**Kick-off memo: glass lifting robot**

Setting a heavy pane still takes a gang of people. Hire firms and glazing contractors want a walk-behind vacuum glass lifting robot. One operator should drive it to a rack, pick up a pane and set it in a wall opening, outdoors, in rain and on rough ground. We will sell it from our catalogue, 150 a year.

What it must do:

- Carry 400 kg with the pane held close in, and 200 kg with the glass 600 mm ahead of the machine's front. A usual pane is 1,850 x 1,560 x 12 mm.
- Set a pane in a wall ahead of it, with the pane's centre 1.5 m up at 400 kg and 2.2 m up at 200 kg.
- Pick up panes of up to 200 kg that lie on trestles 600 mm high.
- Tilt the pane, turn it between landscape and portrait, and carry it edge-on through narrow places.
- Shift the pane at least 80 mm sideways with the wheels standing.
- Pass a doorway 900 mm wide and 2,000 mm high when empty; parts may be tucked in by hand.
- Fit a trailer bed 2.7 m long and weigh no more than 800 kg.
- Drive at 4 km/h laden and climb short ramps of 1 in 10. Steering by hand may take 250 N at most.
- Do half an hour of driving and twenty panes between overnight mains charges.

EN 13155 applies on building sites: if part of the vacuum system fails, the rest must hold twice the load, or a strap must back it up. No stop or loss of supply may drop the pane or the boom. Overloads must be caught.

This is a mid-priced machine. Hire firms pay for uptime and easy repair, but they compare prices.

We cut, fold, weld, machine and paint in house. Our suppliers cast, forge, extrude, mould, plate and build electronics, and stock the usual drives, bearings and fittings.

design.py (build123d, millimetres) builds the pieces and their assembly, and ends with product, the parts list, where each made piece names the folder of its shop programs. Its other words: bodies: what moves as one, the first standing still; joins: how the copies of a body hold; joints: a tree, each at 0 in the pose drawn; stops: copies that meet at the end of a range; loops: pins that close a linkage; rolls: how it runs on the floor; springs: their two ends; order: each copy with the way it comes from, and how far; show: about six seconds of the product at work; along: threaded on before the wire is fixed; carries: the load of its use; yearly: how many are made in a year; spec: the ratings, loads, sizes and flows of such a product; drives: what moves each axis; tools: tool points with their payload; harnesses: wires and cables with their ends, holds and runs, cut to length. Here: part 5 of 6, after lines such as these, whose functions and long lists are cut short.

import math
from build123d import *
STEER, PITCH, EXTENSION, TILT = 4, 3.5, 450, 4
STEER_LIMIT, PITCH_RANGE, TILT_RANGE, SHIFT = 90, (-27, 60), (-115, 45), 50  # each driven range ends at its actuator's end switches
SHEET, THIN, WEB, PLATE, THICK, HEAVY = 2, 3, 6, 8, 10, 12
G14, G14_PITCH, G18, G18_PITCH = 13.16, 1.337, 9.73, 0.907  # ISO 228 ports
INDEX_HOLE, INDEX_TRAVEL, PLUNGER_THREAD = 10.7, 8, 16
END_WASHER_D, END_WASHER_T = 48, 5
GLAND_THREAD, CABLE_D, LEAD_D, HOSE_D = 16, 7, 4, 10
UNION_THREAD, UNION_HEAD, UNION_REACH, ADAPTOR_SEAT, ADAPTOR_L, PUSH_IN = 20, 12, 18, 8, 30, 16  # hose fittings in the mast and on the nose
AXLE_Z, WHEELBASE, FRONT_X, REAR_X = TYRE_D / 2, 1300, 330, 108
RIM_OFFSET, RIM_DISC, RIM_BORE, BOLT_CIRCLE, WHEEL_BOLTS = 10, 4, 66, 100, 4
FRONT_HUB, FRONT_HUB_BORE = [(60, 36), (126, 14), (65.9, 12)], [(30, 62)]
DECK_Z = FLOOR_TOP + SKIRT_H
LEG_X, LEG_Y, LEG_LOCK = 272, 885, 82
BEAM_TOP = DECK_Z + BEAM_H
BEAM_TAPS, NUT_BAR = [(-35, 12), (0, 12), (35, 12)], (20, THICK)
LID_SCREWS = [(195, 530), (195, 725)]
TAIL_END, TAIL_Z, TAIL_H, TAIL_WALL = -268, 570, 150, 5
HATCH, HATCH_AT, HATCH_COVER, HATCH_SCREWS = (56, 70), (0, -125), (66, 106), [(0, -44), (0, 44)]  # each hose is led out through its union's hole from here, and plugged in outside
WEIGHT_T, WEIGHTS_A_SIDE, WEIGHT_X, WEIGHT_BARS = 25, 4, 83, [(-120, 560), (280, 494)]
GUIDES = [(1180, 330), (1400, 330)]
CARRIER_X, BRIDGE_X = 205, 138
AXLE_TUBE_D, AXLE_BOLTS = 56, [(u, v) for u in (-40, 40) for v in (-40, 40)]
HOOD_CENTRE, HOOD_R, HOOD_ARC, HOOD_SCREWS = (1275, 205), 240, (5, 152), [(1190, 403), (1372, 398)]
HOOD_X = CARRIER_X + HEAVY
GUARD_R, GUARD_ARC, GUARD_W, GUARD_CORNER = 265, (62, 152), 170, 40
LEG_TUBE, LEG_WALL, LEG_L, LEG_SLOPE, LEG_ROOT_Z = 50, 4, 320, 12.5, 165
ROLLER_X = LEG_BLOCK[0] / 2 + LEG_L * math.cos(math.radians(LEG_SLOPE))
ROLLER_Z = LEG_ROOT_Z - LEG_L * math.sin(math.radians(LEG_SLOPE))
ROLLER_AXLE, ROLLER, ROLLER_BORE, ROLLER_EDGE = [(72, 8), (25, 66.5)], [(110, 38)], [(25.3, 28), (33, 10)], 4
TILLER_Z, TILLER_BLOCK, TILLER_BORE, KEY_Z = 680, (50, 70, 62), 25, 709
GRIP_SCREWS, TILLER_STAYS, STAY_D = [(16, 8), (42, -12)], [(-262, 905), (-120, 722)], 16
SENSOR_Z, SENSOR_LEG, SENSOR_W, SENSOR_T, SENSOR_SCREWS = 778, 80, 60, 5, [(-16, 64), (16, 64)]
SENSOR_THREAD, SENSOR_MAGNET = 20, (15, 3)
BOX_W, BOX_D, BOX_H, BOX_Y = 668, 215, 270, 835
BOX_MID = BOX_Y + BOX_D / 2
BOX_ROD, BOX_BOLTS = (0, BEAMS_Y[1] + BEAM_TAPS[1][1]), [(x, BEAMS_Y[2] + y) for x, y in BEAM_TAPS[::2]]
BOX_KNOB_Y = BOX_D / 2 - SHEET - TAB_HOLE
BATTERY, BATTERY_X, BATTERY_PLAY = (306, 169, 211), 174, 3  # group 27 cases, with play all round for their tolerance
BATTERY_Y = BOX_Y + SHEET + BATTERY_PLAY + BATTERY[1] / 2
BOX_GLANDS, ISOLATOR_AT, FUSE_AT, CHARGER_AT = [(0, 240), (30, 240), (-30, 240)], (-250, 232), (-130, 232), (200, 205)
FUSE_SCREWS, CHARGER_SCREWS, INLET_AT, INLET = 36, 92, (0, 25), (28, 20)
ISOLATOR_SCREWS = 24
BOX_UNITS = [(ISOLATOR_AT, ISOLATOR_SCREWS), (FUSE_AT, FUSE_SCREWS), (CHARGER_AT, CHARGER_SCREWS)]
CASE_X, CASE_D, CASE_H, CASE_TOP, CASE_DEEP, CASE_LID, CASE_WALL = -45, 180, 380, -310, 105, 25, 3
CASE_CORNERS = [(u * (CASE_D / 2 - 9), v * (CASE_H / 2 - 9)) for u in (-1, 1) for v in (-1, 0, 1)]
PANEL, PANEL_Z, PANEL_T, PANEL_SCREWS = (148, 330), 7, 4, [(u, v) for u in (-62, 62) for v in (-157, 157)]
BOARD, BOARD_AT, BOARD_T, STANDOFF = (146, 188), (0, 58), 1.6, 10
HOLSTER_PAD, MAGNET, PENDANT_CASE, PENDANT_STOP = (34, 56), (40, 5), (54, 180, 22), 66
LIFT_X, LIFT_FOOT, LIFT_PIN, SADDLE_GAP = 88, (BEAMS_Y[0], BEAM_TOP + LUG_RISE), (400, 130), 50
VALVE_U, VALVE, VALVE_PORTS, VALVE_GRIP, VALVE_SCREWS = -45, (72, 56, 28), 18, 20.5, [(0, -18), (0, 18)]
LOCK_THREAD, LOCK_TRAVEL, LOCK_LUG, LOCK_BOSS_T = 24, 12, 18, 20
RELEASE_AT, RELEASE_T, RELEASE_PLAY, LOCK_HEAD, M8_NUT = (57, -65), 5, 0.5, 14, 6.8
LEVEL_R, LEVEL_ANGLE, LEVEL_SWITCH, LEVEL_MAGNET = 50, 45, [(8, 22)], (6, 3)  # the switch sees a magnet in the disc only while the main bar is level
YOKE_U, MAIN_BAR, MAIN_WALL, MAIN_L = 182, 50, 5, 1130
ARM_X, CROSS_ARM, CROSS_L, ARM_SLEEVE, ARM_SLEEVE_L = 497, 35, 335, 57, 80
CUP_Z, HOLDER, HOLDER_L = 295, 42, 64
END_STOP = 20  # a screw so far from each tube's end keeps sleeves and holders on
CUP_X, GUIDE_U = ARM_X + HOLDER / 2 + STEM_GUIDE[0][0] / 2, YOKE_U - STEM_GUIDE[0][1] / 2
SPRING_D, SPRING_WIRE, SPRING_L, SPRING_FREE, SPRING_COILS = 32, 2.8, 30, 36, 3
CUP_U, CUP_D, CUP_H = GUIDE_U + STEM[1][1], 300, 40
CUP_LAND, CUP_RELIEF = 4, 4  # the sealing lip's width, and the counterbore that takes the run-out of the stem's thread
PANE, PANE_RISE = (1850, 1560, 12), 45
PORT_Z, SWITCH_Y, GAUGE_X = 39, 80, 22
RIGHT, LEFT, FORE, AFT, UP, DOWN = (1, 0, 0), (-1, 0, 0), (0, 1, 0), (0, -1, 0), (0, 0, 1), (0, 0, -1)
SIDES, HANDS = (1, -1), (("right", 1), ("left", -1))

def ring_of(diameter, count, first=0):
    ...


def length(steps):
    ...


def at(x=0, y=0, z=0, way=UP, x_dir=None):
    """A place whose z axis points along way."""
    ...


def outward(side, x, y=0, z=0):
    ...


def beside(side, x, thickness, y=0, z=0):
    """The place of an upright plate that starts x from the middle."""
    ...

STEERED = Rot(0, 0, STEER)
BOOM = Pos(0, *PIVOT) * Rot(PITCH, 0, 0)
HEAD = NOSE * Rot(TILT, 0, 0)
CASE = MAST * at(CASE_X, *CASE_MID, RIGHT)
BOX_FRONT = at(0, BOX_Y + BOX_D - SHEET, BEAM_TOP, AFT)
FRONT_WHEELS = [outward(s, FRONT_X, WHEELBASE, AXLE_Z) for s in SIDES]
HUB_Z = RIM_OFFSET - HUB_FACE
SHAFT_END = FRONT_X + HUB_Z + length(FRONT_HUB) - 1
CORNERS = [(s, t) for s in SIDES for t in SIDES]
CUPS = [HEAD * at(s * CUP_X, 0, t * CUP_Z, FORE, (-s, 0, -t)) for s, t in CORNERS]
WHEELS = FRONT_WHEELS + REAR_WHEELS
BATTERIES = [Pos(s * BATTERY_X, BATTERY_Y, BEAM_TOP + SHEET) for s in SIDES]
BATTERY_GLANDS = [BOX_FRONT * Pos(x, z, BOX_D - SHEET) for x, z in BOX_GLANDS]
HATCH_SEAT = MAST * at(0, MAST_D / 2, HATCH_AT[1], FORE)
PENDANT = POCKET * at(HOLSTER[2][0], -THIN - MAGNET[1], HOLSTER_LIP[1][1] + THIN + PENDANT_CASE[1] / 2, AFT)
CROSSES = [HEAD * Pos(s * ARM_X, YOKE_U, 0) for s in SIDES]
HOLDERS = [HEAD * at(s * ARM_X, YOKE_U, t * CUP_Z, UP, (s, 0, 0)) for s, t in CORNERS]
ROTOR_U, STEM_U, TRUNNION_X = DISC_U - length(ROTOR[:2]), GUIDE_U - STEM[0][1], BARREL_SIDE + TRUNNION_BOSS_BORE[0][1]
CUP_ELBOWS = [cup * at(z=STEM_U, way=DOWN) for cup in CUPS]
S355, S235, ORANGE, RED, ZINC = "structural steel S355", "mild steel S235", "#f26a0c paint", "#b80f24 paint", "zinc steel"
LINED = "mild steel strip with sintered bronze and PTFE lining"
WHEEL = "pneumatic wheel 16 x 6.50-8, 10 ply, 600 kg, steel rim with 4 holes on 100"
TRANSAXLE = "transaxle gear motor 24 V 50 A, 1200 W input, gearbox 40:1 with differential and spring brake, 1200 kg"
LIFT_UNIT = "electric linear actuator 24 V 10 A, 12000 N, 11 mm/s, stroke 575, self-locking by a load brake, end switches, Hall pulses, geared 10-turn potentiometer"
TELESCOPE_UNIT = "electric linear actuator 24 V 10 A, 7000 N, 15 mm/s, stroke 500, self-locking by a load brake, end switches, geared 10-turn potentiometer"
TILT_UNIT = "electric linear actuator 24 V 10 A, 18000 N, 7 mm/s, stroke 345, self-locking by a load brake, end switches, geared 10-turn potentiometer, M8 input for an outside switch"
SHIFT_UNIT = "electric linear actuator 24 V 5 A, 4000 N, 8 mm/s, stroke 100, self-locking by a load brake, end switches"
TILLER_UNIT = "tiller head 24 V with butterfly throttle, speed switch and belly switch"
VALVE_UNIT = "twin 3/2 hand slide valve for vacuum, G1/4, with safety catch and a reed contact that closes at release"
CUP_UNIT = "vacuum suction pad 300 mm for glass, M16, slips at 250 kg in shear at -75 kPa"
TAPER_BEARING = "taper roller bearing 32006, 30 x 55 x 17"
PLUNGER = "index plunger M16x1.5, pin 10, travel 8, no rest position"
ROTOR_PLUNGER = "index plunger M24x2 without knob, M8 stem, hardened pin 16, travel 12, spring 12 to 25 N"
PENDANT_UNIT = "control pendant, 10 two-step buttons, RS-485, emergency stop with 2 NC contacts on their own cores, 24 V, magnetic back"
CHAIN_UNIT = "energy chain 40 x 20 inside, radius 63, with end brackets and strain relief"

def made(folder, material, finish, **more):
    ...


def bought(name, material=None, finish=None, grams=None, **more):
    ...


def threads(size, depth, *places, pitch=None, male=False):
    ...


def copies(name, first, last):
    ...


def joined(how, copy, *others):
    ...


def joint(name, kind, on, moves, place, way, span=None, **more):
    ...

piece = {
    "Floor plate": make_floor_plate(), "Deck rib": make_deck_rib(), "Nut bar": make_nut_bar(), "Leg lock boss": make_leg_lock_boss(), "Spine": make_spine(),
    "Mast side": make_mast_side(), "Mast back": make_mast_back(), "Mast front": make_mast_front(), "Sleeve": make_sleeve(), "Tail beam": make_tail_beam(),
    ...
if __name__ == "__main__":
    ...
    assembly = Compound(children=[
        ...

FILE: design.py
        *[CROSSES[0] * at(z=t * ARM_SLEEVE / 2, way=(0, 0, t), x_dir=RIGHT) * piece["Cross arm"] for t in SIDES],  # Cross arm
        CROSSES[0] * at(0, -ARM_SLEEVE / 2, 0, AFT) * piece["Weld nut"],  # Weld nut-1
        CROSSES[1] * piece["Arm sleeve"],  # Arm sleeve-2
        *[CROSSES[1] * at(z=t * ARM_SLEEVE / 2, way=(0, 0, t), x_dir=LEFT) * piece["Cross arm"] for t in SIDES],  # Cross arm
        CROSSES[1] * at(0, -ARM_SLEEVE / 2, 0, AFT) * piece["Weld nut"],  # Weld nut-2
        *[cross * at(0, MAIN_BAR / 2 - MAIN_WALL - 60, 0, AFT) * piece["Arm knob"] for cross in CROSSES],  # Arm knob
        *[HEAD * outward(s, MAIN_L / 2, YOKE_U) * piece["Bar plug"] for s in SIDES],  # Bar plug
        HOLDERS[0] * piece["Cup holder"],  # Cup holder-1
        CUPS[0] * Pos(0, 0, GUIDE_U) * piece["Stem guide"],  # Stem guide-1
        HOLDERS[0] * at(-HOLDER / 2, way=LEFT) * piece["Weld nut"],  # Weld nut-3
        HOLDERS[1] * piece["Cup holder"],  # Cup holder-2
        CUPS[1] * Pos(0, 0, GUIDE_U) * piece["Stem guide"],  # Stem guide-2
        HOLDERS[1] * at(-HOLDER / 2, way=LEFT) * piece["Weld nut"],  # Weld nut-4
        HOLDERS[2] * piece["Cup holder"],  # Cup holder-3
        CUPS[2] * Pos(0, 0, GUIDE_U) * piece["Stem guide"],  # Stem guide-3
        HOLDERS[2] * at(-HOLDER / 2, way=LEFT) * piece["Weld nut"],  # Weld nut-5
        HOLDERS[3] * piece["Cup holder"],  # Cup holder-4
        CUPS[3] * Pos(0, 0, GUIDE_U) * piece["Stem guide"],  # Stem guide-4
        HOLDERS[3] * at(-HOLDER / 2, way=LEFT) * piece["Weld nut"],  # Weld nut-6
        *[holder * at(CROSS_ARM / 2 - THIN - 50, way=LEFT) * piece["Holder knob"] for holder in HOLDERS],  # Holder knob
        *[cross * at(z=t * (ARM_SLEEVE / 2 + CROSS_L), way=(0, 0, t)) * piece["Arm plug"] for t in SIDES for cross in CROSSES],  # Arm plug
        *[HEAD * at(s * (MAIN_L / 2 - END_STOP), YOKE_U - MAIN_BAR / 2, 0, AFT) * piece["Screw M6x10"] for s in SIDES],  # Screw M6x10
        *[HEAD * at(s * (ARM_X - CROSS_ARM / 2), YOKE_U, t * (ARM_SLEEVE / 2 + CROSS_L - END_STOP), (-s, 0, 0)) * piece["Screw M6x10"] for s, t in CORNERS],  # Screw M6x10
        *[cup * Pos(0, 0, STEM_U) * piece["Cup stem"] for cup in CUPS],  # Cup stem
        *[cup * Pos(0, 0, CUP_U - SPRING_L) * piece["Cup spring"] for cup in CUPS],  # Cup spring
        *[cup * Pos(0, 0, CUP_U) * piece["Cup plate"] for cup in CUPS],  # Cup plate
        *[cup * Pos(0, 0, CUP_U) * piece["Cup seal"] for cup in CUPS],  # Cup seal
        *[elbow * piece["Cup elbow"] for elbow in CUP_ELBOWS],  # Cup elbow
        BOX_FRONT * piece["Box tub"],  # Box tub-1
        BOX_FRONT * Pos(0, 0, -SHEET) * piece["Box front"],  # Box front-1
        BOX_FRONT * Pos(0, 0, BOX_D - 2 * SHEET) * piece["Box back"],  # Box back-1
        Pos(0, BATTERY_Y, BEAM_TOP + SHEET) * piece["Battery stop"],  # Battery stop-1
        at(0, BOX_MID + BOX_KNOB_Y, BEAM_TOP + BOX_H - WEB, UP, AFT) * piece["Tab"],  # Tab-5
        BOX_FRONT * Pos(*ISOLATOR_AT) * piece["Isolator"],  # Isolator-1
        BOX_FRONT * Pos(*FUSE_AT) * piece["Main fuse"],  # Main fuse-1
        BOX_FRONT * Pos(*CHARGER_AT) * piece["Charger"],  # Charger-1
        *[BOX_FRONT * at(x + s * pitch, y, -SHEET, DOWN) * piece["Screw M5x8"] for (x, y), pitch in BOX_UNITS for s in SIDES],  # Screw M5x8
        *[Pos(x, y, BEAM_TOP + SHEET + WEB) * piece["Bolt M8x25"] for x, y in BOX_BOLTS],  # Bolt M8x25
        Pos(*BOX_ROD, BEAM_TOP + 232) * piece["Battery rod"],  # Battery rod-1
        Pos(*BOX_ROD, BEAM_TOP + SHEET + WEB) * piece["Nut M8"],  # Nut M8-3
        *[battery * piece["Battery"] for battery in BATTERIES],  # Battery
        Pos(*BOX_ROD, BEAM_TOP + SHEET + BATTERY[2]) * piece["Battery clamp"],  # Battery clamp-1
        Pos(*BOX_ROD, BEAM_TOP + SHEET + BATTERY[2] + WEB) * piece["Nut M8"],  # Nut M8-4
        *[gland * piece["Cable gland"] for gland in BATTERY_GLANDS],  # Cable gland
        *[gland * at(z=-SHEET, way=DOWN) * piece["Gland nut"] for gland in BATTERY_GLANDS],  # Gland nut
        PENDANT * piece["Pendant"],  # Pendant-1
        PENDANT * Pos(0, PENDANT_STOP, PENDANT_CASE[2]) * piece["Pendant stop"],  # Pendant stop-1
        PENDANT * at(way=DOWN) * piece["Pendant magnet"],  # Pendant magnet-1
        at(-HOOD_X, *HOOD_CENTRE, RIGHT) * piece["Hood"],  # Hood-1
        *[beside(s, HOOD_X, THIN) * piece["Hood cheek"] for s in SIDES],  # Hood cheek
        at(HOOD_X + THIN, WHEELBASE, AXLE_Z, RIGHT) * piece["Mudguard"],  # Mudguard-1
        at(-HOOD_X - THIN, WHEELBASE, AXLE_Z, LEFT) * Rot(0, 0, -sum(GUARD_ARC)) * piece["Mudguard"],  # Mudguard-2
        *[outward(s, HOOD_X + THIN, y, z) * piece["Screw M8x16"] for s in SIDES for y, z in HOOD_SCREWS],  # Screw M8x16

        *[wheel * Pos(0, 0, HUB_Z) * piece["Front hub"] for wheel in FRONT_WHEELS],  # Front hub
        *[wheel * Pos(0, 0, HUB_Z + length(FRONT_HUB)) * piece["End washer"] for wheel in FRONT_WHEELS],  # End washer
        *[wheel * Pos(0, 0, HUB_Z + length(FRONT_HUB) + END_WASHER_T) * piece["Bolt M10x25"] for wheel in FRONT_WHEELS],  # Bolt M10x25
        *[wheel * piece["Rim"] for wheel in WHEELS],  # Rim
        *[wheel * piece["Tyre"] for wheel in WHEELS],  # Tyre
        *[wheel * Pos(x, y, RIM_OFFSET + RIM_DISC) * piece["Bolt M12x16"] for wheel in WHEELS for x, y in ring_of(BOLT_CIRCLE, WHEEL_BOLTS, 45)],  # Bolt M12x16
        *[beside(s, WEIGHT_X + k * WEIGHT_T, WEIGHT_T) * piece["Counterweight"] for s in SIDES for k in range(WEIGHTS_A_SIDE)],  # Counterweight
        *[outward(s, WEIGHT_X + WEIGHTS_A_SIDE * WEIGHT_T, y, z) * piece["End washer"] for s in SIDES for y, z in WEIGHT_BARS],  # End washer
        *[outward(s, WEIGHT_X + WEIGHTS_A_SIDE * WEIGHT_T + END_WASHER_T, y, z) * piece["Screw M10x20"] for s in SIDES for y, z in WEIGHT_BARS],  # Screw M10x20
        HATCH_SEAT * piece["Mast hatch"],  # Mast hatch-1
        *[HATCH_SEAT * Pos(x, along, SHEET) * piece["Screw M5x8"] for x, along in HATCH_SCREWS],  # Screw M5x8
        CASE * Pos(0, 0, CASE_DEEP) * piece["Enclosure lid"],  # Enclosure lid-1
        *[CASE * Pos(u, v, CASE_DEEP + CASE_LID - 5) * piece["Cap screw M4x30"] for u, v in CASE_CORNERS],  # Cap screw M4x30
        at(0, BOX_MID, BEAM_TOP + BOX_H + SHEET, DOWN) * piece["Box lid"],  # Box lid-1
        Pos(0, BOX_MID + BOX_KNOB_Y, BEAM_TOP + BOX_H + SHEET) * piece["Lid knob"],  # Lid knob-1
        Pos(0, 0, DECK_Z) * piece["Deck lid"],  # Deck lid-1
        Pos(0, 0, DECK_Z + THIN) * Rot(0, 180, 0) * piece["Deck lid"],  # Deck lid-2
        *[Pos(s * x, y, DECK_Z + THIN) * piece["Screw M6x10"] for s in SIDES for x, y in LID_SCREWS],  # Screw M6x10
        HEAD * at(0, CUP_U + CUP_H, PANE_RISE, FORE) * piece["Glass pane"],  # Glass pane-1
    ])

product = {
    "name": "Vacuum glass lifting robot, 400 kg",
    "yearly": 150,
    "pieces": {
        "Floor plate": made("floor_plate", S355, ORANGE),
        "Deck rib": made("deck_rib", S355, ORANGE),
        "Nut bar": made("nut_bar", S355, ORANGE, threads=threads(8, NUT_BAR[1], *[at(x, 0, NUT_BAR[1]) for x, _ in BEAM_TAPS])),
        "Leg lock boss": made("leg_lock_boss", S355, ORANGE),
        "Spine": made("spine", S355, ORANGE),
        "Mast side": made("mast_side", S355, ORANGE),
        "Mast back": made("mast_back", S355, ORANGE),
        "Mast front": made("mast_front", S355, ORANGE),
        "Sleeve": made("sleeve", S355, ORANGE),
        "Tail beam": made("tail_beam", S355, ORANGE),
        "Tail eye": made("tail_eye", S355, ORANGE),
        "Head tube": made("head_tube", S355, ORANGE),
        "Stop post": made("stop_post", S355, ORANGE),
        "Cross beam": made("cross_beam", S355, ORANGE),
        "Lug": made("lug", S355, ORANGE),
        "Tab": made("tab", S355, ORANGE),
        "Bridge plate": made("bridge_plate", S355, ORANGE),
        "Shift ear": made("shift_ear", S355, ORANGE),
        "Leg bracket": made("leg_bracket", S355, ORANGE),
        "Weight bar": made("weight_bar", S355, ORANGE),
        "Holster pad": made("holster_pad", S355, ORANGE),
        "Carrier plate": made("carrier_plate", S355, ORANGE),
        "Leg block": made("leg_block", S355, ORANGE),
        "Leg tube": made("leg_tube", S355, ORANGE),
        "Leg quadrant": made("leg_quadrant", S355, ORANGE),
        "Roller axle": made("roller_axle", S355, ORANGE),
        "Tiller block": made("tiller_block", S355, ORANGE),
        "Stop plate": made("stop_plate", S355, ORANGE),
        "Tiller plate": made("tiller_plate", S355, ORANGE),
        "Tiller stay": made("tiller_stay", S355, ORANGE),
        "Outer boom": made("outer_boom", S355, ORANGE),
        "Boom cap": made("boom_cap", S355, ORANGE),
        "Boom cheek": made("boom_cheek", S355, ORANGE),
        "Mouth plate": made("mouth_plate", S355, ORANGE),
        "Saddle": made("saddle", S355, ORANGE),
        "Eye saddle": made("eye_saddle", S355, ORANGE),
        "Lift ear": made("lift_ear", S355, ORANGE),
        "Lift boss": made("lift_boss", S355, ORANGE),
        "Inner boom": made("inner_boom", S355, ORANGE),
        "Nose arm": made("nose_arm", S355, ORANGE),
        "Arm bridge": made("arm_bridge", S355, ORANGE),
        "Chain shelf": made("chain_shelf", S355, ORANGE),
        "Nose wall": made("nose_wall", S355, ORANGE),
        "Nose cheek": made("nose_cheek", S355, ORANGE),
        "Trunnion block": made("trunnion_block", S355, ORANGE),
        "Trunnion cap": made("trunnion_cap", S355, ORANGE),
        "Pad cover": made("pad_cover", S355, ORANGE),
        "Telescope lug": made("telescope_lug", S355, ORANGE),
        "Coupling plate": made("coupling_plate", S355, ORANGE),
        "Skirt": made("skirt", S235, ORANGE),
        "Deck strip": made("deck_strip", S235, ORANGE),
        "Mast hatch": made("mast_hatch", S235, ORANGE),
        "Deck lid": made("deck_lid", S235, ORANGE),
        "Holster": made("holster", S235, ORANGE),
        "Hood": made("hood", S235, ORANGE),
        "Hood cheek": made("hood_cheek", S235, ORANGE),
        "Mudguard": made("mudguard", S235, ORANGE),
        "Sensor bracket": made("sensor_bracket", S235, ORANGE),
        "Box tub": made("box_tub", S235, ORANGE),
        "Box back": made("box_back", S235, ORANGE),
        "Box front": made("box_front", S235, ORANGE),
        "Box lid": made("box_lid", S235, ORANGE),
        "Chain tray": made("chain_tray", S235, ORANGE),
        "Hose duct": made("hose_duct", S235, ORANGE),
        "Counterweight": made("counterweight", S235, RED),
        "Plunger boss": made("plunger_boss", S355, ZINC),
        "End washer": made("end_washer", S355, ZINC),
        "Axle block": made("axle_block", S355, ZINC),
        "Rear axle": made("rear_axle", S355, ZINC),
        "Pivot keeper": made("pivot_keeper", S355, ZINC),
        "Battery clamp": made("battery_clamp", S355, ZINC),
        "Battery stop": made("battery_stop", S355, ZINC),
        "Rocker": made("rocker", S355, ZINC),
        "Rocker tube": made("rocker_tube", S355, ZINC),
        "Tilt link": made("tilt_link", S355, ZINC),
        "Hub barrel": made("hub_barrel", S355, ZINC),
        "Crank": made("crank", S355, ZINC),
        "Trunnion boss": made("trunnion_boss", S355, ZINC),
        "Index plate": made("index_plate", S355, ZINC),
        "Rotor shaft": made("rotor_shaft", S355, ZINC),
        "Rotor cap": made("rotor_cap", S355, ZINC),
        "Rotor disc": made("rotor_disc", S355, ZINC),
        "Release bar": made("release_bar", S355, ZINC),
        "Release button": made("release_button", "steel C45", "black zinc steel"),
        "Knuckle plate": made("knuckle_plate", S355, ZINC),
        "Yoke plate": made("yoke_plate", S355, ZINC),
        "Main bar": made("main_bar", S355, ZINC),
        "Arm sleeve": made("arm_sleeve", S355, ZINC),
        "Cross arm": made("cross_arm", S355, ZINC),
        "Cup holder": made("cup_holder", S355, ZINC),
        "Stem guide": made("stem_guide", S355, ZINC),
        "Front hub": made("front_hub", "steel C45", ZINC),
        "Rear hub": made("rear_hub", "steel C45", ZINC),
        "Hub spacer": made("hub_spacer", "steel C45", ZINC),
        "Steering cap": made("steering_cap", "steel C45", ZINC),
        "Spindle collar": made("spindle_collar", "steel C45", ZINC),
        "Arm spacer": made("arm_spacer", "steel C45", ZINC),
        "Link spacer": made("link_spacer", "steel C45", ZINC),
        "Foot spacer": made("foot_spacer", "steel C45", ZINC),
        "Spindle": made("spindle", "alloy steel 42CrMo4", ZINC),
        "Pivot pin": made("pivot_pin", "alloy steel 42CrMo4", ZINC),
        "Rocker pin": made("rocker_pin", "alloy steel 42CrMo4", ZINC),
        "Trunnion": made("trunnion", "alloy steel 42CrMo4", ZINC),
        "Guide bar": made("guide_bar", "hardened shaft steel", "chrome"),
        "Cup stem": made("cup_stem", "alloy steel 42CrMo4", "nickel"),
        "Cup spring": made("cup_spring", "stainless steel 304", "stainless steel"),
        "Pad shim": made("pad_shim", "stainless steel 304", "stainless steel"),
        "Mouth shim": made("mouth_shim", "stainless steel 304", "stainless steel"),
        "Pad peg": made("pad_peg", "acetal (POM)", "white plastic"),
        "Roller": made("roller", "acetal (POM)", "white plastic"),
        "Wear pad": made("wear_pad", "acetal (POM)", "white plastic"),
        "Mouth pad": made("mouth_pad", "acetal (POM)", "white plastic"),
        "Mounting panel": made("mounting_panel", "aluminium 5052-H32", "aluminium"),
        "Control board": made("control_board", "FR4", "green"),
        "Tyre": bought(WHEEL, "rubber NR", "#2e2d2b rubber", 4800),
        "Rim": bought(WHEEL, "steel", "#c4c6c8 paint", 3300),
        "Transaxle": bought(TRANSAXLE, "aluminium and steel", "aluminium", 17000, threads=threads(10, 16, *[outward(s, CARRIER_X, u, v) for s in SIDES for u, v in AXLE_BOLTS])),
        "Traction motor": bought(TRANSAXLE, "steel", "black paint", 13000),
        "Half shaft": bought(TRANSAXLE, "steel", "steel", 1950, threads=threads(10, 24, at(z=SHAFT_END))),
        "Lift actuator motor": bought(LIFT_UNIT, "aluminium and steel", "black paint", 4900),
        "Lift actuator tube": bought(LIFT_UNIT, "aluminium", "#a9a6a8 paint", 1900),
        "Lift actuator rod": bought(LIFT_UNIT, "stainless steel", "stainless steel", 2500),
        "Lift actuator wiper": bought(LIFT_UNIT, "pa6", "black plastic", 20),
        "Telescope actuator motor": bought(TELESCOPE_UNIT, "aluminium and steel", "black paint", 4300),
        "Telescope actuator tube": bought(TELESCOPE_UNIT, "aluminium", "#a9a6a8 paint", 1800),
        "Telescope actuator rod": bought(TELESCOPE_UNIT, "stainless steel", "stainless steel", 2400),
        "Telescope actuator wiper": bought(TELESCOPE_UNIT, "pa6", "black plastic", 20),
        "Tilt actuator motor": bought(TILT_UNIT, "aluminium and steel", "black paint", 4600),
        "Tilt actuator tube": bought(TILT_UNIT, "aluminium", "#a9a6a8 paint", 1300),
        "Tilt actuator rod": bought(TILT_UNIT, "stainless steel", "stainless steel", 1700),
        "Tilt actuator wiper": bought(TILT_UNIT, "pa6", "black plastic", 20),
        "Shift actuator motor": bought(SHIFT_UNIT, "aluminium and steel", "black paint", 1900),
        "Shift actuator tube": bought(SHIFT_UNIT, "aluminium", "#a9a6a8 paint", 300),
        "Shift actuator rod": bought(SHIFT_UNIT, "stainless steel", "stainless steel", 700),
        "Shift actuator wiper": bought(SHIFT_UNIT, "pa6", "black plastic", 20),
        "Tiller head": bought(TILLER_UNIT, "aluminium core in pa6", "black plastic", 1500, threads=threads(8, 14, *[outward(s, TILLER_BLOCK[0] / 2, u, v) for s in SIDES for u, v in GRIP_SCREWS])),
        "Tiller head cover": bought(TILLER_UNIT, "pa6", "#7d8088 plastic", 180),
        "Belly pad": bought(TILLER_UNIT, "pa6", "#a3122a plastic", 60),
        "Throttle wing": bought(TILLER_UNIT, "pa6", "#ee7a22 plastic", 25),
        "Speed switch": bought(TILLER_UNIT, "pa6", "#ee7a22 plastic", 3),
        "Steering sensor": bought("contactless steering angle sensor 24 V, 0.5 to 4.5 V, M20 x 1.5", "pa6", "black plastic", 260, threads=threads(SENSOR_THREAD, SENSOR_T, at(), male=True, pitch=1.5)),
        "Battery": bought("sealed lead AGM battery 12 V 100 Ah, group 27, M8 studs", "lead and ABS", "dark grey plastic", 29500),
        "Isolator": bought("battery isolator switch 48 V 150 A, M8 studs", "pa6", "red plastic", 190, threads=threads(5, 10, *[at(s * ISOLATOR_SCREWS, way=DOWN) for s in SIDES])),
        "Main fuse": bought("fuse block 32 V: bolt-down fuse 100 A on M8 studs, and two 10 A blade fuses from its input to screw terminals", "pa6", "black plastic", 140, threads=threads(5, 10, *[at(s * FUSE_SCREWS, way=DOWN) for s in SIDES])),
        "Charger": bought("sealed on-board charger 24 V 10 A, double insulated, fused IEC inlet, thermal cut-out, 15 A fuse at the end of its plus lead", "aluminium", "black paint", 1100, threads=threads(5, 10, *[at(s * CHARGER_SCREWS, way=DOWN) for s in SIDES])),
        "Enclosure": bought("polycarbonate enclosure base 380 x 180 x 105, IP66, drilled to order", "PC", "#dcdcd6 plastic", 850, threads=threads(4, 16, *[at(u, v, CASE_DEEP) for u, v in CASE_CORNERS]) + threads(4, PANEL_Z - 1.5, *[at(u, v, PANEL_Z) for u, v in PANEL_SCREWS])),
        "Enclosure lid": bought("polycarbonate enclosure lid 380 x 180 x 25 with foamed gasket", "PC", "#dcdcd6 plastic", 350),
        "Traction controller": bought("permanent-magnet motor controller 24 V 120 A with brake output", "aluminium and pa6", "black plastic", 450),
        "Contactor": bought("dc contactor 100 A, coil 24 V", "pa6", "grey plastic", 380),
        "Stop button": bought("emergency stop button 22 mm, 40 mm head, twist release", "pa6", "red plastic", 28, threads=threads(22, 13, at(), male=True, pitch=1.5)),
        "Stop contacts": bought("contact block 2 NC with fixing ring for a 22 mm emergency stop", "pa6", "grey plastic", 32, threads=threads(22, 12, at(way=DOWN), pitch=1.5)),
        "Alarm lamp": bought("flashing lamp with buzzer 22 mm, 24 V, works from 6 V", "PC", "#f3e6c8 plastic", 30, threads=threads(22, 12, at(), male=True, pitch=1.5)),
        "Overload switch": bought("bolt-on strain link overload switch 24 V, adjustable NC contact and load output 0.5 to 4.5 V", "stainless steel", "stainless steel", 260),
        "Axle load cell": bought("ring load cell 55 x 33 x 16, 10 kN, bears 30 kN, 24 V, amplified output 0.5 to 4.5 V", "stainless steel", "stainless steel", 170),
        "Level switch": bought("Hall switch M8 x 1, 5 V, open collector, IP67, lead with M8 plug", "stainless steel", "stainless steel", 8, threads=threads(8, length(LEVEL_SWITCH), at(way=DOWN), male=True, pitch=1)),
        "Pendant": bought(PENDANT_UNIT, "ABS", "#f08a1e plastic", 260),
        "Pendant stop": bought(PENDANT_UNIT, "pa6", "red plastic", 10),
        "Vacuum pump": bought("diaphragm vacuum pump 24 V 2.5 A, 32 l/min, two stages, -92 kPa, on a rubber foot", "aluminium and steel", "black paint", 1400),
        "Reservoir": bought("vacuum reservoir 0.7 l with foot, G1/4 ports", "aluminium", "aluminium", 520, threads=threads(G14, 12, at(0, 98, PORT_Z, FORE), at(0, -98, PORT_Z, AFT), pitch=G14_PITCH) + threads(G18, 10, *[outward(s, 36, SWITCH_Y, PORT_Z) for s in SIDES], pitch=G18_PITCH)),
        "Check valve": bought("check valve G1/4, push-in 10 mm", "brass", "nickel", 45, threads=threads(G14, 7, at(), male=True, pitch=G14_PITCH)),
        "Vacuum filter": bought("in-line vacuum filter with a clear water trap bowl, G1/4, push-in 10 mm", "PC", "clear", 35, threads=threads(G14, 7, at(), male=True, pitch=G14_PITCH)),
        "Vacuum switch": bought("vacuum switch G1/8, 24 V, closes at -80 kPa and opens at -75", "brass", "brass", 60, threads=threads(G18, 7, at(), male=True, pitch=G18_PITCH)),
        "Port plug": bought("screw plug G1/8 with seal", "brass", "nickel", 7, threads=threads(G18, 7, at(), male=True, pitch=G18_PITCH)),
        "Vacuum gauge": bought("back-entry vacuum gauge 40 mm, G1/8, with a 24 V reed contact that opens at -70 kPa", "steel", "stainless steel", 60, threads=threads(G18, 7, at(), male=True, pitch=G18_PITCH)),
        "Vacuum valve": bought(VALVE_UNIT, "aluminium", "aluminium", 330, threads=threads(G14, 12, *[at(s * VALVE_PORTS, -VALVE[1] / 2, VALVE[2] / 2, AFT) for s in SIDES], pitch=G14_PITCH) + threads(G18, 9, *[at(s * GAUGE_X, 0, VALVE[2]) for s in SIDES], pitch=G18_PITCH)),
        "Valve knob": bought(VALVE_UNIT, "pa6", "black plastic", 12),
        "Hose bend": bought("swivel hose bend 60 degrees, G1/4, for 10 mm hose", "steel", ZINC, 75, threads=threads(G14, 10, at(), male=True, pitch=G14_PITCH)),
        "Cup elbow": bought("push-in elbow G1/4, 10 mm tube, swivelling, 10 bar", "brass", "nickel", 24, threads=threads(G14, 7, at(), male=True, pitch=G14_PITCH)),
        "Hose coupling": bought("bulkhead quick coupling G1/4 for 10 mm hose", "brass", "nickel", 60, threads=threads(G14, 18, at(), male=True, pitch=G14_PITCH)),
        "Mast union": bought("bulkhead union M20 x 1.5, female G1/4 to push-in 10 mm", "brass", "nickel", 65, threads=threads(UNION_THREAD, UNION_REACH, at(), male=True, pitch=1.5) + threads(G14, 11, at(z=UNION_HEAD), pitch=G14_PITCH)),
        "Hose adaptor": bought("straight fitting, female G1/4 to push-in 10 mm", "brass", "nickel", 30, threads=threads(G14, 11, at(way=DOWN), pitch=G14_PITCH)),
        "Hose tee": bought("push-in tee 10 mm with M5 mounting stud", "brass", "nickel", 50, threads=threads(5, 6, at(), male=True)),
        "Energy chain bend": bought(CHAIN_UNIT, "pa6", "black plastic", 290),
        "Energy chain run": bought(CHAIN_UNIT, "pa6", "black plastic", 310),
        "Chain bracket": bought(CHAIN_UNIT, "pa6", "black plastic", 20),
        "Cup plate": bought(CUP_UNIT, "aluminium", "aluminium", 900, threads=threads(16, 16, at(z=CUP_RELIEF, way=DOWN))),
        "Cup seal": bought(CUP_UNIT, "rubber NBR", "#33363b rubber", 1100),
        "Glass pane": bought("toughened glass 1850 x 1560 x 12", "glass", "clear", 86600, prop=True),
        "Bolt M8x25": bought("ISO4017 M8x25"),
        "Bolt M10x20": bought("ISO4017 M10x20"),
        "Bolt M10x25": bought("ISO4017 M10x25"),
        "Bolt M10x110": bought("ISO4017 M10x110"),
        "Bolt M12x16": bought("ISO4017 M12x16"),
        "Cap screw M3x6": bought("ISO4762 M3x6", finish=ZINC),
        "Cap screw M4x8": bought("ISO4762 M4x8", finish=ZINC),
        "Cap screw M4x10": bought("ISO4762 M4x10", finish=ZINC),
        "Cap screw M4x30": bought("ISO4762 M4x30", finish=ZINC),
        "Cap screw M5x25": bought("ISO4762 M5x25", finish=ZINC),
        "Cap screw M6x12": bought("ISO4762 M6x12", finish=ZINC),
        "Cap screw M6x30": bought("ISO4762 M6x30", finish=ZINC),
        "Cap screw M8x20": bought("ISO4762 M8x20", finish=ZINC),
        "Cap screw M8x60": bought("ISO4762 M8x60", finish=ZINC),
        "Screw M4x8": bought("ISO7380 M4x8", finish=ZINC),
        "Screw M5x8": bought("ISO7380 M5x8", finish=ZINC),
        "Screw M5x12": bought("ISO7380 M5x12", finish=ZINC),
        "Screw M6x10": bought("ISO7380 M6x10", finish=ZINC),
        "Screw M6x12": bought("ISO7380 M6x12", finish=ZINC),
        "Screw M8x16": bought("ISO7380 M8x16", finish=ZINC),
        "Screw M10x20": bought("ISO7380 M10x20", finish=ZINC),
        "Spring pin": bought("slotted spring pin ISO 8752 10 x 60, heavy duty", "spring steel", "black oxide", 23),
        "Pin 16x35": bought("shoulder screw 16 x 35, M12, ISO 7379, 12.9", "alloy steel 12.9", ZINC, 100, threads=threads(12, 18, at(), male=True)),
        "Pin 16x45": bought("shoulder screw 16 x 45, M12, ISO 7379, 12.9", "alloy steel 12.9", ZINC, 116, threads=threads(12, 18, at(), male=True)),
        "Pin 16x50": bought("shoulder screw 16 x 50, M12, ISO 7379, 12.9", "alloy steel 12.9", ZINC, 124, threads=threads(12, 18, at(), male=True)),
        "Pin 16x90": bought("shoulder screw 16 x 90, M12, ISO 7379, 12.9", "alloy steel 12.9", ZINC, 187, threads=threads(12, 18, at(), male=True)),
        "Pin 16x110": bought("shoulder screw 16 x 110, M12, ISO 7379, 12.9", "alloy steel 12.9", ZINC, 219, threads=threads(12, 18, at(), male=True)),
        "Pin 20x80": bought("shoulder screw 20 x 80, M16, ISO 7379, 12.9", "alloy steel 12.9", ZINC, 297, threads=threads(16, 22, at(), male=True)),
        "Pin 20x90": bought("shoulder screw 20 x 90, M16, ISO 7379, 12.9", "alloy steel 12.9", ZINC, 322, threads=threads(16, 22, at(), male=True)),
        "Lock nut M10": bought("ISO7040 M10"),
        "Lock nut M12": bought("ISO7040 M12"),
        "Lock nut M16": bought("ISO7040 M16"),
        "Lock nut M20": bought("ISO7040 M20"),
        "Nut M8": bought("ISO4032 M8"),
        "Battery rod": bought("ROD M8x250"),
        "Weld nut": bought("hexagon weld nut M10, DIN 929", "mild steel", ZINC, 10, threads=threads(10, 8, at(way=DOWN))),
        "Washer M5": bought("ISO7089 M5"),
        "Washer M12": bought("ISO7089 M12"),
        "Washer M16": bought("hardened washer M16, 17 x 30 x 4, EN 14399-6", "steel", ZINC, 15),
        "Shim ring": bought("shim washer 16 x 22 x 1, DIN 988", "steel", ZINC, 1.4),
        "Washer M20": bought("ISO7089 M20"),
        "Large washer": bought("large washer M10, ISO 7093", "steel", ZINC, 12),
        "Bush 20x11": bought("flanged composite bush 20 x 23 x 11.5, flange 30", LINED, "tin-plated steel", 12),
        "Bush 20x21": bought("flanged composite bush 20 x 23 x 21.5, flange 30", LINED, "tin-plated steel", 20),
        "Bush 30x26": bought("flanged composite bush 30 x 34 x 26, flange 42", LINED, "tin-plated steel", 46),
        "Bush 45x26": bought("flanged composite bush 45 x 50 x 26, flange 58", LINED, "tin-plated steel", 86),
        "Link bush": bought("wrapped composite bush 16 x 18 x 10", LINED, "tin-plated steel", 4),
        "Hub bearing outer": bought("BEARING 6205"),
        "Hub bearing inner": bought("BEARING 6205"),
        "Taper cup": bought(TAPER_BEARING, "bearing steel 100Cr6", "ground steel", 56),
        "Taper cone": bought(TAPER_BEARING, "bearing steel 100Cr6", "ground steel", 114),
        "Steering seal": bought("rotary shaft seal 40 x 55 x 7, type A, nbr", "rubber", "black rubber", 18),
        "Tiller key": bought("parallel key A 8 x 7 x 40, DIN 6885", "steel C45", "steel", 17),
        "Plunger body": bought(PLUNGER, "steel", ZINC, 38, threads=threads(PLUNGER_THREAD, 26, at(), male=True, pitch=1.5)),
        "Plunger pin": bought(PLUNGER, "steel pin with a pa6 knob", "black plastic", 38),
        "Rotor plunger body": bought(ROTOR_PLUNGER, "steel", ZINC, 105, threads=threads(LOCK_THREAD, LOCK_BOSS_T + PLATE, at(), male=True)),
        "Rotor plunger pin": bought(ROTOR_PLUNGER, "hardened steel", "steel", 70, threads=threads(8, 20, at(z=LOCK_HEAD, way=DOWN), male=True)),
        "Arm knob": bought("star knob 50, M10x60 stud, DIN 6336", "pa6 with a steel stud", "black plastic", 78, threads=threads(10, 60, at(), male=True)),
        "Holder knob": bought("star knob 50, M10x50 stud, DIN 6336", "pa6 with a steel stud", "black plastic", 72, threads=threads(10, 50, at(), male=True)),
        "Lid knob": bought("star knob 32, M6x12 stud, DIN 6336", "pa6 with a steel stud", "black plastic", 16, threads=threads(6, 12, at(), male=True)),
        "Bar plug": bought("ribbed plug for tube 50 x 50", "polyethylene", "black plastic", 14),
        "Arm plug": bought("ribbed plug for tube 35 x 35", "polyethylene", "black plastic", 8),
        "Cable gland": bought("black nylon dome gland M16 x 1.5 for 5 to 10 mm cable", "pa6", "black plastic", 6, threads=threads(GLAND_THREAD, 8, at(), male=True, pitch=1.5)),
        "Gland nut": bought("gland lock nut M16 x 1.5", "pa6", "black plastic", 1.3, threads=threads(GLAND_THREAD, 5, at(way=DOWN), pitch=1.5)),
        "Hose clip": bought("cushioned hose clip 10 mm for an M5 screw", "steel", "black rubber", 6),
        "Cable clip": bought("cushioned cable clip 7 mm for an M5 screw", "steel", "black rubber", 5),
        "Lead clip": bought("cushioned cable clip 4 mm for an M5 screw", "steel", "black rubber", 4),
        "Standoff": bought("hexagon standoff M3 x 10, male and female", "brass", "nickel", 2, threads=threads(3, 5, at(), male=True) + threads(3, 7, at(z=STANDOFF))),
        "Pendant magnet": bought("MAGNET 40x5"),
        "Sensor magnet": bought("MAGNET 15x3"),
        "Level magnet": bought("MAGNET 6x3"),
        "Swivel lock pin": bought("self-locking ball lock pin 16 x 90 with ring handle, hardened stainless steel", "stainless steel", "stainless steel", 210),
        "Hose grommet": bought("rubber grommet for a 40 hole in a 6 wall", "rubber EPDM", "black rubber", 6),
        "Enclosure grommet": bought("rubber grommet for a 40 hole in a 9 wall", "rubber EPDM", "black rubber", 7),
        "Spine grommet": bought("oval rubber grommet for a 130 x 50 slot in a 5 wall", "rubber EPDM", "black rubber", 14),
    },
    "bodies": {
        "carrier": [
            *copies("Bolt M10x20", 1, 4), *copies("Bolt M10x25", 1, 8), *copies("Carrier plate", 1, 2), *copies("End washer", 1, 4), *copies("Guide bar", 1, 2), "Hood-1",
            *copies("Hood cheek", 1, 2), "Lock nut M12-1", *copies("Lug", 7, 8), *copies("Mudguard", 1, 2), "Pin 16x50-1", *copies("Screw M8x16", 5, 8),
            "Shift actuator motor-1", "Shift actuator tube-1", "Shift actuator wiper-1", "Traction motor-1", "Transaxle-1",
        ],
        "chassis": [
            "Alarm lamp-1", *copies("Battery", 1, 2), "Battery clamp-1", "Battery rod-1", "Battery stop-1", *copies("Bolt M8x25", 1, 4), "Box back-1", "Box front-1",
            "Box lid-1", "Box tub-1", *copies("Bridge plate", 1, 2), *copies("Bush 30x26", 1, 6), *copies("Cable clip", 1, 6), *copies("Cable gland", 1, 21),
            *copies("Cap screw M3x6", 1, 6), *copies("Cap screw M4x10", 1, 4), *copies("Cap screw M4x30", 1, 6), *copies("Cap screw M4x8", 1, 4),
            *copies("Cap screw M6x12", 1, 8), "Charger-1", *copies("Check valve", 1, 2), "Contactor-1", "Control board-1", *copies("Counterweight", 1, 8),
            *copies("Cross beam", 1, 3), *copies("Deck lid", 1, 2), *copies("Deck rib", 1, 2), *copies("Deck strip", 1, 2), "Enclosure-1", "Enclosure grommet-1",
            "Enclosure lid-1", *copies("End washer", 7, 10), "Floor plate-1", *copies("Gland nut", 1, 19), "Head tube-1", "Holster-1", "Holster pad-1",
            *copies("Hose bend", 1, 2), *copies("Hose grommet", 1, 2), "Isolator-1", *copies("Leg bracket", 1, 2), *copies("Leg lock boss", 1, 2), "Lid knob-1",
            *copies("Lock nut M12", 2, 4), *copies("Lock nut M16", 1, 2), *copies("Lug", 1, 6), "Main fuse-1", "Mast back-1", "Mast front-1", "Mast hatch-1",
            *copies("Mast side", 1, 2), "Mounting panel-1", *copies("Nut M8", 3, 4), *copies("Nut bar", 1, 3), "Overload switch-1", "Pendant-1", "Pendant magnet-1",
            "Pendant stop-1", *copies("Mast union", 1, 2), "Axle load cell-1",
            *copies("Pin 16x50", 2, 4), *copies("Pin 20x90", 1, 2), *copies("Plunger body", 1, 2), *copies("Port plug", 1, 2), *copies("Reservoir", 1, 2),
            *copies("Screw M10x20", 3, 6), *copies("Screw M5x8", 1, 6), *copies("Screw M5x8", 26, 33), *copies("Screw M6x10", 1, 4), *copies("Screw M6x10", 11, 14),
            *copies("Screw M6x12", 1, 2),
            "Sensor bracket-1", "Shift actuator rod-1", "Shift ear-1", *copies("Skirt", 1, 2), *copies("Sleeve", 1, 5), "Spine-1", "Spine grommet-1",
            *copies("Standoff", 1, 6), "Steering seal-1", "Steering sensor-1", "Stop button-1", "Stop contacts-1", "Stop post-1", *copies("Tab", 1, 5), "Tail beam-1",
            "Tail eye-1", *copies("Taper cup", 1, 2), "Traction controller-1", *copies("Vacuum filter", 1, 2), *copies("Vacuum pump", 1, 2),
            *copies("Vacuum switch", 1, 2), *copies("Weight bar", 1, 4),
        ],
        "front right wheel": ["Bolt M10x25-9", *copies("Bolt M12x16", 1, 4), "End washer-5", "Front hub-1", "Half shaft-1", "Rim-1", "Tyre-1"],
        "front left wheel": ["Bolt M10x25-10", *copies("Bolt M12x16", 5, 8), "End washer-6", "Front hub-2", "Half shaft-2", "Rim-2", "Tyre-2"],
        "right leg": [*copies("Bush 20x21", 1, 2), "Large washer-1", "Leg block-1", "Leg quadrant-1", "Leg tube-1", "Roller axle-1", "Screw M10x20-1"],
        "right rollers": [*copies("Roller", 1, 2)],
        "left leg": [*copies("Bush 20x21", 3, 4), "Large washer-2", "Leg block-2", "Leg quadrant-2", "Leg tube-2", "Roller axle-2", "Screw M10x20-2"],
        "left rollers": [*copies("Roller", 3, 4)],
        "right leg lock": ["Plunger pin-1"],
        "left leg lock": ["Plunger pin-2"],
        "tiller": [
            "Axle block-1", "Belly pad-1", "Speed switch-1", *copies("Hub bearing inner", 1, 4), *copies("Hub spacer", 1, 2), *copies("Lock nut M20", 1, 3), "Rear axle-1",
            *copies("Screw M8x16", 1, 4), "Sensor magnet-1", "Spindle-1", "Steering cap-1", "Stop plate-1", *copies("Taper cone", 1, 2), *copies("Throttle wing", 1, 2),
            "Tiller block-1", "Tiller head-1", "Tiller head cover-1", "Tiller key-1", *copies("Tiller plate", 1, 2), *copies("Tiller stay", 1, 2),
            *copies("Washer M20", 1, 3), "Spring pin-1", "Spindle collar-1",
        ],
        "rear right wheel": [*copies("Bolt M12x16", 9, 12), *copies("Hub bearing outer", 1, 2), "Rear hub-1", "Rim-3", "Tyre-3"],
        "rear left wheel": [*copies("Bolt M12x16", 13, 16), *copies("Hub bearing outer", 3, 4), "Rear hub-2", "Rim-4", "Tyre-4"],
        "lift cases": [*copies("Lift actuator motor", 1, 2), *copies("Lift actuator tube", 1, 2), *copies("Lift actuator wiper", 1, 2)],
        "lift rods": [*copies("Lift actuator rod", 1, 2)],
        "boom": [
            "Boom cap-1", *copies("Boom cheek", 1, 2), *copies("Cable clip", 7, 11), *copies("Cap screw M5x25", 1, 2), *copies("Cap screw M8x20", 1, 2), "Chain bracket-1",
            "Chain tray-1", "Energy chain bend-1", "Eye saddle-1", *copies("Hose bend", 3, 4), *copies("Hose clip", 7, 8), "Hose duct-1", *copies("Lift boss", 1, 2),
            *copies("Lift ear", 1, 2), "Lock nut M12-5", *copies("Lug", 9, 10), *copies("Mouth pad", 1, 4), *copies("Mouth plate", 1, 2), "Outer boom-1",
            *copies("Mouth shim", 1, 4), *copies("Pad cover", 1, 2), *copies("Pad peg", 9, 16),
            *copies("Pin 16x45", 1, 2), "Pin 16x110-1", "Washer M16-1", "Pivot keeper-1", "Pivot pin-1", "Saddle-1", *copies("Screw M4x8", 1, 2),
            *copies("Screw M5x12", 1, 8), *copies("Screw M5x8", 7, 10), *copies("Screw M5x8", 17, 18), *copies("Screw M5x8", 21, 25), "Screw M6x12-3", "Telescope actuator motor-1",
            "Telescope actuator tube-1", "Telescope actuator wiper-1", *copies("Vacuum gauge", 1, 2), "Vacuum valve-1", "Valve knob-1", *copies("Washer M5", 1, 2),
        ],
        "inner boom": [
            "Arm bridge-1", "Arm spacer-1", "Bolt M10x110-1", *copies("Bush 20x21", 5, 6), "Chain bracket-2", "Chain shelf-1", "Coupling plate-1", "Energy chain run-1",
            *copies("Foot spacer", 1, 2), *copies("Hose clip", 1, 6), *copies("Hose coupling", 1, 2), "Inner boom-1", "Lock nut M10-1", *copies("Lock nut M12", 6, 7),
            "Lock nut M12-10", *copies("Nose arm", 1, 2), *copies("Nose cheek", 1, 2), "Nose wall-1", *copies("Pad peg", 1, 8), *copies("Pad shim", 1, 4), "Pin 16x50-5",
            "Pin 16x90-1", "Rocker pin-1", *copies("Screw M4x8", 3, 4), *copies("Screw M5x8", 11, 16), "Telescope actuator rod-1", *copies("Telescope lug", 1, 2),
            *copies("Trunnion block", 1, 2), *copies("Trunnion cap", 1, 2), *copies("Cap screw M6x30", 1, 4), *copies("Hose adaptor", 1, 2), "Washer M12-1",
            *copies("Wear pad", 1, 4), *copies("Lead clip", 1, 2), *copies("Screw M5x8", 19, 20),
        ],
        "hub": [
            *copies("Bush 45x26", 1, 2), *copies("Cap screw M8x60", 1, 2), "Crank-1", "Hub barrel-1", "Index plate-1", "Lock nut M12-9", "Pin 16x35-1", "Rotor plunger body-1",
            "Plunger boss-1", "Shim ring-1", *copies("Trunnion", 1, 2), *copies("Trunnion boss", 1, 2), "Washer M12-2", "Level switch-1",
        ],
        "knuckle": [
            *copies("Bush 20x11", 1, 2), *copies("Cap screw M8x20", 3, 5), *copies("Knuckle plate", 1, 2), *copies("Level magnet", 1, 2), "Rotor cap-1", "Rotor disc-1", "Rotor shaft-1",
        ],
        "rotation lock": ["Rotor plunger pin-1", *copies("Nut M8", 1, 2), "Release bar-1", "Release button-1", "Screw M6x12-4"],
        "rocker": [
            *copies("Bush 20x21", 7, 8), "Link spacer-1", "Lock nut M12-8", "Lock nut M12-11", *copies("Pin 16x50", 6, 7), *copies("Rocker", 1, 2), "Rocker tube-1",
        ],
        "links": [*copies("Link bush", 1, 4), *copies("Tilt link", 1, 2)],
        "tilt case": ["Tilt actuator motor-1", "Tilt actuator tube-1", "Tilt actuator wiper-1"],
        "tilt rod": ["Tilt actuator rod-1"],
        "yoke": [
            *copies("Arm knob", 1, 2), *copies("Arm plug", 1, 4), *copies("Arm sleeve", 1, 2), *copies("Bar plug", 1, 2), *copies("Cross arm", 1, 4),
            *copies("Cup holder", 1, 4), *copies("Cup spring", 1, 4), *copies("Holder knob", 1, 4), *copies("Hose tee", 1, 2), "Lock nut M16-3", "Main bar-1",
            "Pin 20x80-1", *copies("Screw M6x10", 5, 10), *copies("Stem guide", 1, 4), *copies("Weld nut", 1, 6), *copies("Yoke plate", 1, 2),
        ],
        "swivel lock": ["Swivel lock pin-1"],
        "cup 1": ["Cup elbow-1", "Cup plate-1", "Cup seal-1", "Cup stem-1"],
        "cup 2": ["Cup elbow-2", "Cup plate-2", "Cup seal-2", "Cup stem-2"],
        "cup 3": ["Cup elbow-3", "Cup plate-3", "Cup seal-3", "Cup stem-3"],
        "cup 4": ["Cup elbow-4", "Cup plate-4", "Cup seal-4", "Cup stem-4"],
        "pane": ["Glass pane-1"],
    },
    # Welds are MAG welds, made in jigs before coating; bearing seats are bored after them.
    "joins": [
        *joined("weld", "Mast front-1", "Mast back-1"), *joined("weld", "Mast side-1", "Floor plate-1", "Mast back-1", "Mast front-1"),
        *joined("weld", "Mast side-2", "Floor plate-1", "Mast back-1", "Mast front-1"), *joined("weld", "Sleeve-1", "Mast side-1", "Mast side-2"),
        *joined("weld", "Spine-1", "Floor plate-1", "Mast front-1"), *joined("weld", "Skirt-1", "Floor plate-1", "Mast side-1"),
        *joined("weld", "Skirt-2", "Floor plate-1", "Mast side-2"), *joined("weld", "Tab-1", "Skirt-1"), *joined("weld", "Tab-2", "Skirt-1"),
        *joined("weld", "Tab-3", "Skirt-2"), *joined("weld", "Tab-4", "Skirt-2"), *joined("weld", "Deck rib-1", "Floor plate-1", "Spine-1", "Skirt-1"),
        *joined("weld", "Deck rib-2", "Floor plate-1", "Spine-1", "Skirt-2"), *joined("weld", "Bridge plate-1", "Floor plate-1", "Deck rib-1"),
        *joined("weld", "Bridge plate-2", "Floor plate-1", "Deck rib-2"), *joined("weld", "Sleeve-2", "Bridge plate-1"), *joined("weld", "Sleeve-3", "Bridge plate-1"),
        *joined("weld", "Sleeve-4", "Bridge plate-2"), *joined("weld", "Sleeve-5", "Bridge plate-2"), *joined("weld", "Shift ear-1", "Bridge plate-1"),
        *joined("weld", "Lug-1", "Shift ear-1"), *joined("weld", "Lug-2", "Shift ear-1"), *joined("weld", "Cross beam-1", "Spine-1"),
        *joined("weld", "Cross beam-2", "Spine-1", "Bridge plate-1", "Bridge plate-2"), *joined("weld", "Cross beam-3", "Spine-1", "Bridge plate-1", "Bridge plate-2"),
        *joined("weld", "Nut bar-1", "Cross beam-1"), *joined("weld", "Nut bar-2", "Cross beam-2"), *joined("weld", "Nut bar-3", "Cross beam-3"),
        *joined("weld", "Lug-3", "Cross beam-1"), *joined("weld", "Lug-4", "Cross beam-1"), *joined("weld", "Lug-5", "Cross beam-1"),
        *joined("weld", "Lug-6", "Cross beam-1"), *joined("weld", "Leg bracket-1", "Skirt-1"), *joined("weld", "Leg bracket-2", "Skirt-2"),
        *joined("weld", "Leg lock boss-1", "Leg bracket-1"), *joined("weld", "Leg lock boss-2", "Leg bracket-2"), *joined("weld", "Deck strip-1", "Skirt-1"),
        *joined("weld", "Deck strip-2", "Skirt-2"), *joined("weld", "Tail beam-1", "Mast back-1", "Mast side-1", "Mast side-2"),
        *joined("weld", "Head tube-1", "Tail beam-1"), *joined("weld", "Tail eye-1", "Tail beam-1"), *joined("weld", "Stop post-1", "Tail beam-1"),
        *joined("weld", "Weight bar-1", "Tail beam-1"), *joined("weld", "Weight bar-2", "Mast side-1"), *joined("weld", "Weight bar-3", "Tail beam-1"),
        *joined("weld", "Weight bar-4", "Mast side-2"), *joined("weld", "Holster pad-1", "Mast side-1"), *joined("weld", "Holster-1", "Holster pad-1"),
        *joined("press", "Bush 30x26-1", "Sleeve-1"), *joined("press", "Bush 30x26-2", "Sleeve-1"), *joined("press", "Bush 30x26-3", "Sleeve-2"),
        *joined("press", "Bush 30x26-4", "Sleeve-3"), *joined("press", "Bush 30x26-5", "Sleeve-4"), *joined("press", "Bush 30x26-6", "Sleeve-5"),
        *joined("weld", "Lug-7", "Carrier plate-2"), *joined("weld", "Lug-8", "Carrier plate-2"), *joined("weld", "Leg tube-1", "Leg block-1"),
        *joined("weld", "Leg quadrant-1", "Leg block-1"), *joined("weld", "Roller axle-1", "Leg tube-1"), *joined("press", "Bush 20x21-1", "Leg block-1"),
        *joined("press", "Bush 20x21-2", "Leg block-1"), *joined("weld", "Leg tube-2", "Leg block-2"), *joined("weld", "Leg quadrant-2", "Leg block-2"),
        *joined("weld", "Roller axle-2", "Leg tube-2"), *joined("press", "Bush 20x21-3", "Leg block-2"), *joined("press", "Bush 20x21-4", "Leg block-2"),
        *joined("press", "Taper cup-2", "Head tube-1"), *joined("press", "Steering seal-1", "Head tube-1"),
        *joined("weld", "Rear axle-1", "Axle block-1"), *joined("press", "Spindle-1", "Axle block-1"), *joined("press", "Spring pin-1", "Axle block-1", "Spindle-1"),
        *joined("weld", "Tiller plate-1", "Tiller block-1"),
        *joined("weld", "Tiller plate-2", "Tiller block-1"), *joined("weld", "Tiller stay-1", "Tiller plate-1", "Tiller plate-2"),
        *joined("weld", "Tiller stay-2", "Tiller plate-1", "Tiller plate-2"), *joined("weld", "Stop plate-1", "Tiller plate-1", "Tiller plate-2"),
        *joined("glue", "Sensor magnet-1", "Spindle-1"), *joined("press", "Hub bearing outer-1", "Rear hub-1"), *joined("press", "Hub bearing outer-2", "Rear hub-1"),
        *joined("press", "Hub bearing outer-3", "Rear hub-2"), *joined("press", "Hub bearing outer-4", "Rear hub-2"), *joined("weld", "Boom cap-1", "Outer boom-1"),
        *joined("weld", "Boom cheek-1", "Outer boom-1"), *joined("weld", "Boom cheek-2", "Outer boom-1"),
        *joined("weld", "Lift boss-1", "Outer boom-1"), *joined("weld", "Lift boss-2", "Outer boom-1"),
        *joined("weld", "Eye saddle-1", "Outer boom-1"), *joined("weld", "Saddle-1", "Outer boom-1"), *joined("weld", "Lift ear-1", "Eye saddle-1", "Saddle-1"),
        *joined("weld", "Lift ear-2", "Eye saddle-1", "Saddle-1"), *joined("weld", "Lug-9", "Outer boom-1"), *joined("weld", "Lug-10", "Outer boom-1"),
        *joined("weld", "Chain tray-1", "Boom cheek-2"), *joined("weld", "Hose duct-1", "Outer boom-1"), *joined("weld", "Telescope lug-1", "Inner boom-1"),
        *joined("weld", "Telescope lug-2", "Inner boom-1"), *joined("weld", "Nose wall-1", "Inner boom-1"), *joined("weld", "Nose arm-1", "Inner boom-1", "Nose wall-1"),
        *joined("weld", "Nose arm-2", "Inner boom-1", "Nose wall-1"), *joined("weld", "Arm bridge-1", "Nose arm-1", "Nose arm-2"),
        *joined("weld", "Chain shelf-1", "Arm bridge-1"), *joined("weld", "Nose cheek-1", "Nose wall-1"), *joined("weld", "Nose cheek-2", "Nose wall-1"),
        *joined("weld", "Trunnion block-1", "Nose cheek-1"), *joined("weld", "Trunnion block-2", "Nose cheek-2"),
        *joined("weld", "Coupling plate-1", "Nose wall-1", "Nose cheek-2"), *joined("press", "Bush 20x21-5", "Nose cheek-1"),

        *joined("press", "Bush 20x21-6", "Nose cheek-2"), *joined("weld", "Trunnion boss-1", "Hub barrel-1"),
        *joined("weld", "Trunnion boss-2", "Hub barrel-1"), *joined("weld", "Crank-1", "Hub barrel-1"), *joined("weld", "Index plate-1", "Hub barrel-1", "Crank-1"),
        *joined("weld", "Plunger boss-1", "Index plate-1", "Hub barrel-1"), *joined("press", "Bush 45x26-1", "Hub barrel-1"), *joined("press", "Bush 45x26-2", "Hub barrel-1"),
        *joined("weld", "Rotor disc-1", "Rotor shaft-1"), *joined("weld", "Knuckle plate-1", "Rotor disc-1"), *joined("weld", "Knuckle plate-2", "Rotor disc-1"),
        *joined("press", "Bush 20x11-1", "Knuckle plate-1"), *joined("press", "Bush 20x11-2", "Knuckle plate-2"), *joined("weld", "Rocker-1", "Rocker tube-1"),
        *joined("weld", "Rocker-2", "Rocker tube-1"), *joined("press", "Bush 20x21-7", "Rocker tube-1"), *joined("press", "Bush 20x21-8", "Rocker tube-1"),
        *joined("press", "Link bush-1", "Tilt link-1"), *joined("press", "Link bush-2", "Tilt link-1"), *joined("press", "Link bush-3", "Tilt link-2"),
        *joined("press", "Link bush-4", "Tilt link-2"), *joined("weld", "Yoke plate-1", "Main bar-1"), *joined("weld", "Yoke plate-2", "Main bar-1"),
        *joined("weld", "Cross arm-1", "Arm sleeve-1"), *joined("weld", "Cross arm-2", "Arm sleeve-1"), *joined("weld", "Weld nut-1", "Arm sleeve-1"),
        *joined("weld", "Cross arm-3", "Arm sleeve-2"), *joined("weld", "Cross arm-4", "Arm sleeve-2"), *joined("weld", "Weld nut-2", "Arm sleeve-2"),
        *joined("press", "Bar plug-1", "Main bar-1"), *joined("press", "Bar plug-2", "Main bar-1"), *joined("weld", "Stem guide-1", "Cup holder-1"),
        *joined("weld", "Weld nut-3", "Cup holder-1"), *joined("weld", "Stem guide-2", "Cup holder-2"), *joined("weld", "Weld nut-4", "Cup holder-2"),
        *joined("weld", "Stem guide-3", "Cup holder-3"), *joined("weld", "Weld nut-5", "Cup holder-3"), *joined("weld", "Stem guide-4", "Cup holder-4"),
        *joined("weld", "Weld nut-6", "Cup holder-4"), *joined("press", "Arm plug-1", "Cross arm-1"), *joined("press", "Arm plug-2", "Cross arm-3"),
        *joined("press", "Arm plug-3", "Cross arm-2"), *joined("press", "Arm plug-4", "Cross arm-4"), *joined("weld", "Box front-1", "Box tub-1"),
        *joined("weld", "Box back-1", "Box tub-1"), *joined("weld", "Tab-5", "Box front-1"), *joined("glue", "Pendant magnet-1", "Pendant-1"),
        *joined("magnet", "Pendant magnet-1", "Holster-1"), *joined("weld", "Hood cheek-1", "Hood-1"), *joined("weld", "Hood cheek-2", "Hood-1"),
        *joined("weld", "Mudguard-1", "Hood cheek-1"), *joined("weld", "Mudguard-2", "Hood cheek-2"),
        *joined("rests", "Battery-1", "Box tub-1"), *joined("rests", "Battery-2", "Box tub-1"),
        *joined("glue", "Level magnet-1", "Rotor disc-1"), *joined("glue", "Level magnet-2", "Rotor disc-1"),
    ],
    "joints": [
        # The rear wheels stay on their spot, so the chassis also yaws by 2 degrees on its tyres
        joint("side shift", "slide", "carrier", "chassis", Pos(0, *GUIDES[0]), RIGHT, [-SHIFT, SHIFT]),
        *[joint(f"front {side} wheel", "hinge", "carrier", f"front {side} wheel", Pos(s * FRONT_X, WHEELBASE, AXLE_Z), RIGHT) for side, s in HANDS],
        joint("steering", "hinge", "chassis", "tiller", Pos(0, 0, TAIL_Z), UP, [-STEER_LIMIT - STEER, STEER_LIMIT - STEER], holds_by="hand"),
        *[joint(f"rear {side} wheel", "hinge", "tiller", f"rear {side} wheel", STEERED * Pos(s * REAR_X, 0, AXLE_Z), RIGHT) for side, s in HANDS],
        *[joint(f"{side} leg lock", "slide", "chassis", f"{side} leg lock", Pos(s * (LEG_X + LEG_LOCK), LEG_Y, DECK_Z), UP, [0, INDEX_TRAVEL]) for side, s in HANDS],
        *[joint(f"{side} leg", "hinge", "chassis", f"{side} leg", Pos(s * LEG_X, LEG_Y, LEG_ROOT_Z), (0, 0, -s), [0, 90], after={f"{side} leg lock": INDEX_TRAVEL},
                holds_by=[f"Plunger pin-{k}", f"Leg quadrant-{k}"]) for k, (side, s) in enumerate(HANDS, 1)],
        *[joint(f"{side} rollers", "hinge", f"{side} leg", f"{side} rollers", Pos(s * (LEG_X + ROLLER_X + length(ROLLER)), LEG_Y, ROLLER_Z), RIGHT) for side, s in HANDS],
        # From the potentiometers of lift, telescope and tilt the board keeps nose and yoke 30 from covers, tyres and lift actuators; unless the level switch
        # is on, it allows for the yoke at any angle. Drawn in and face down, a level yoke thus stops at -16 degrees. A step further is had only at a creep, with the alarm sounding.
        joint("lift", "hinge", "chassis", "boom", BOOM, RIGHT, [angle - PITCH for angle in PITCH_RANGE]),
        joint("lift foot", "hinge", "chassis", "lift cases", Pos(0, *LIFT_FOOT), RIGHT),
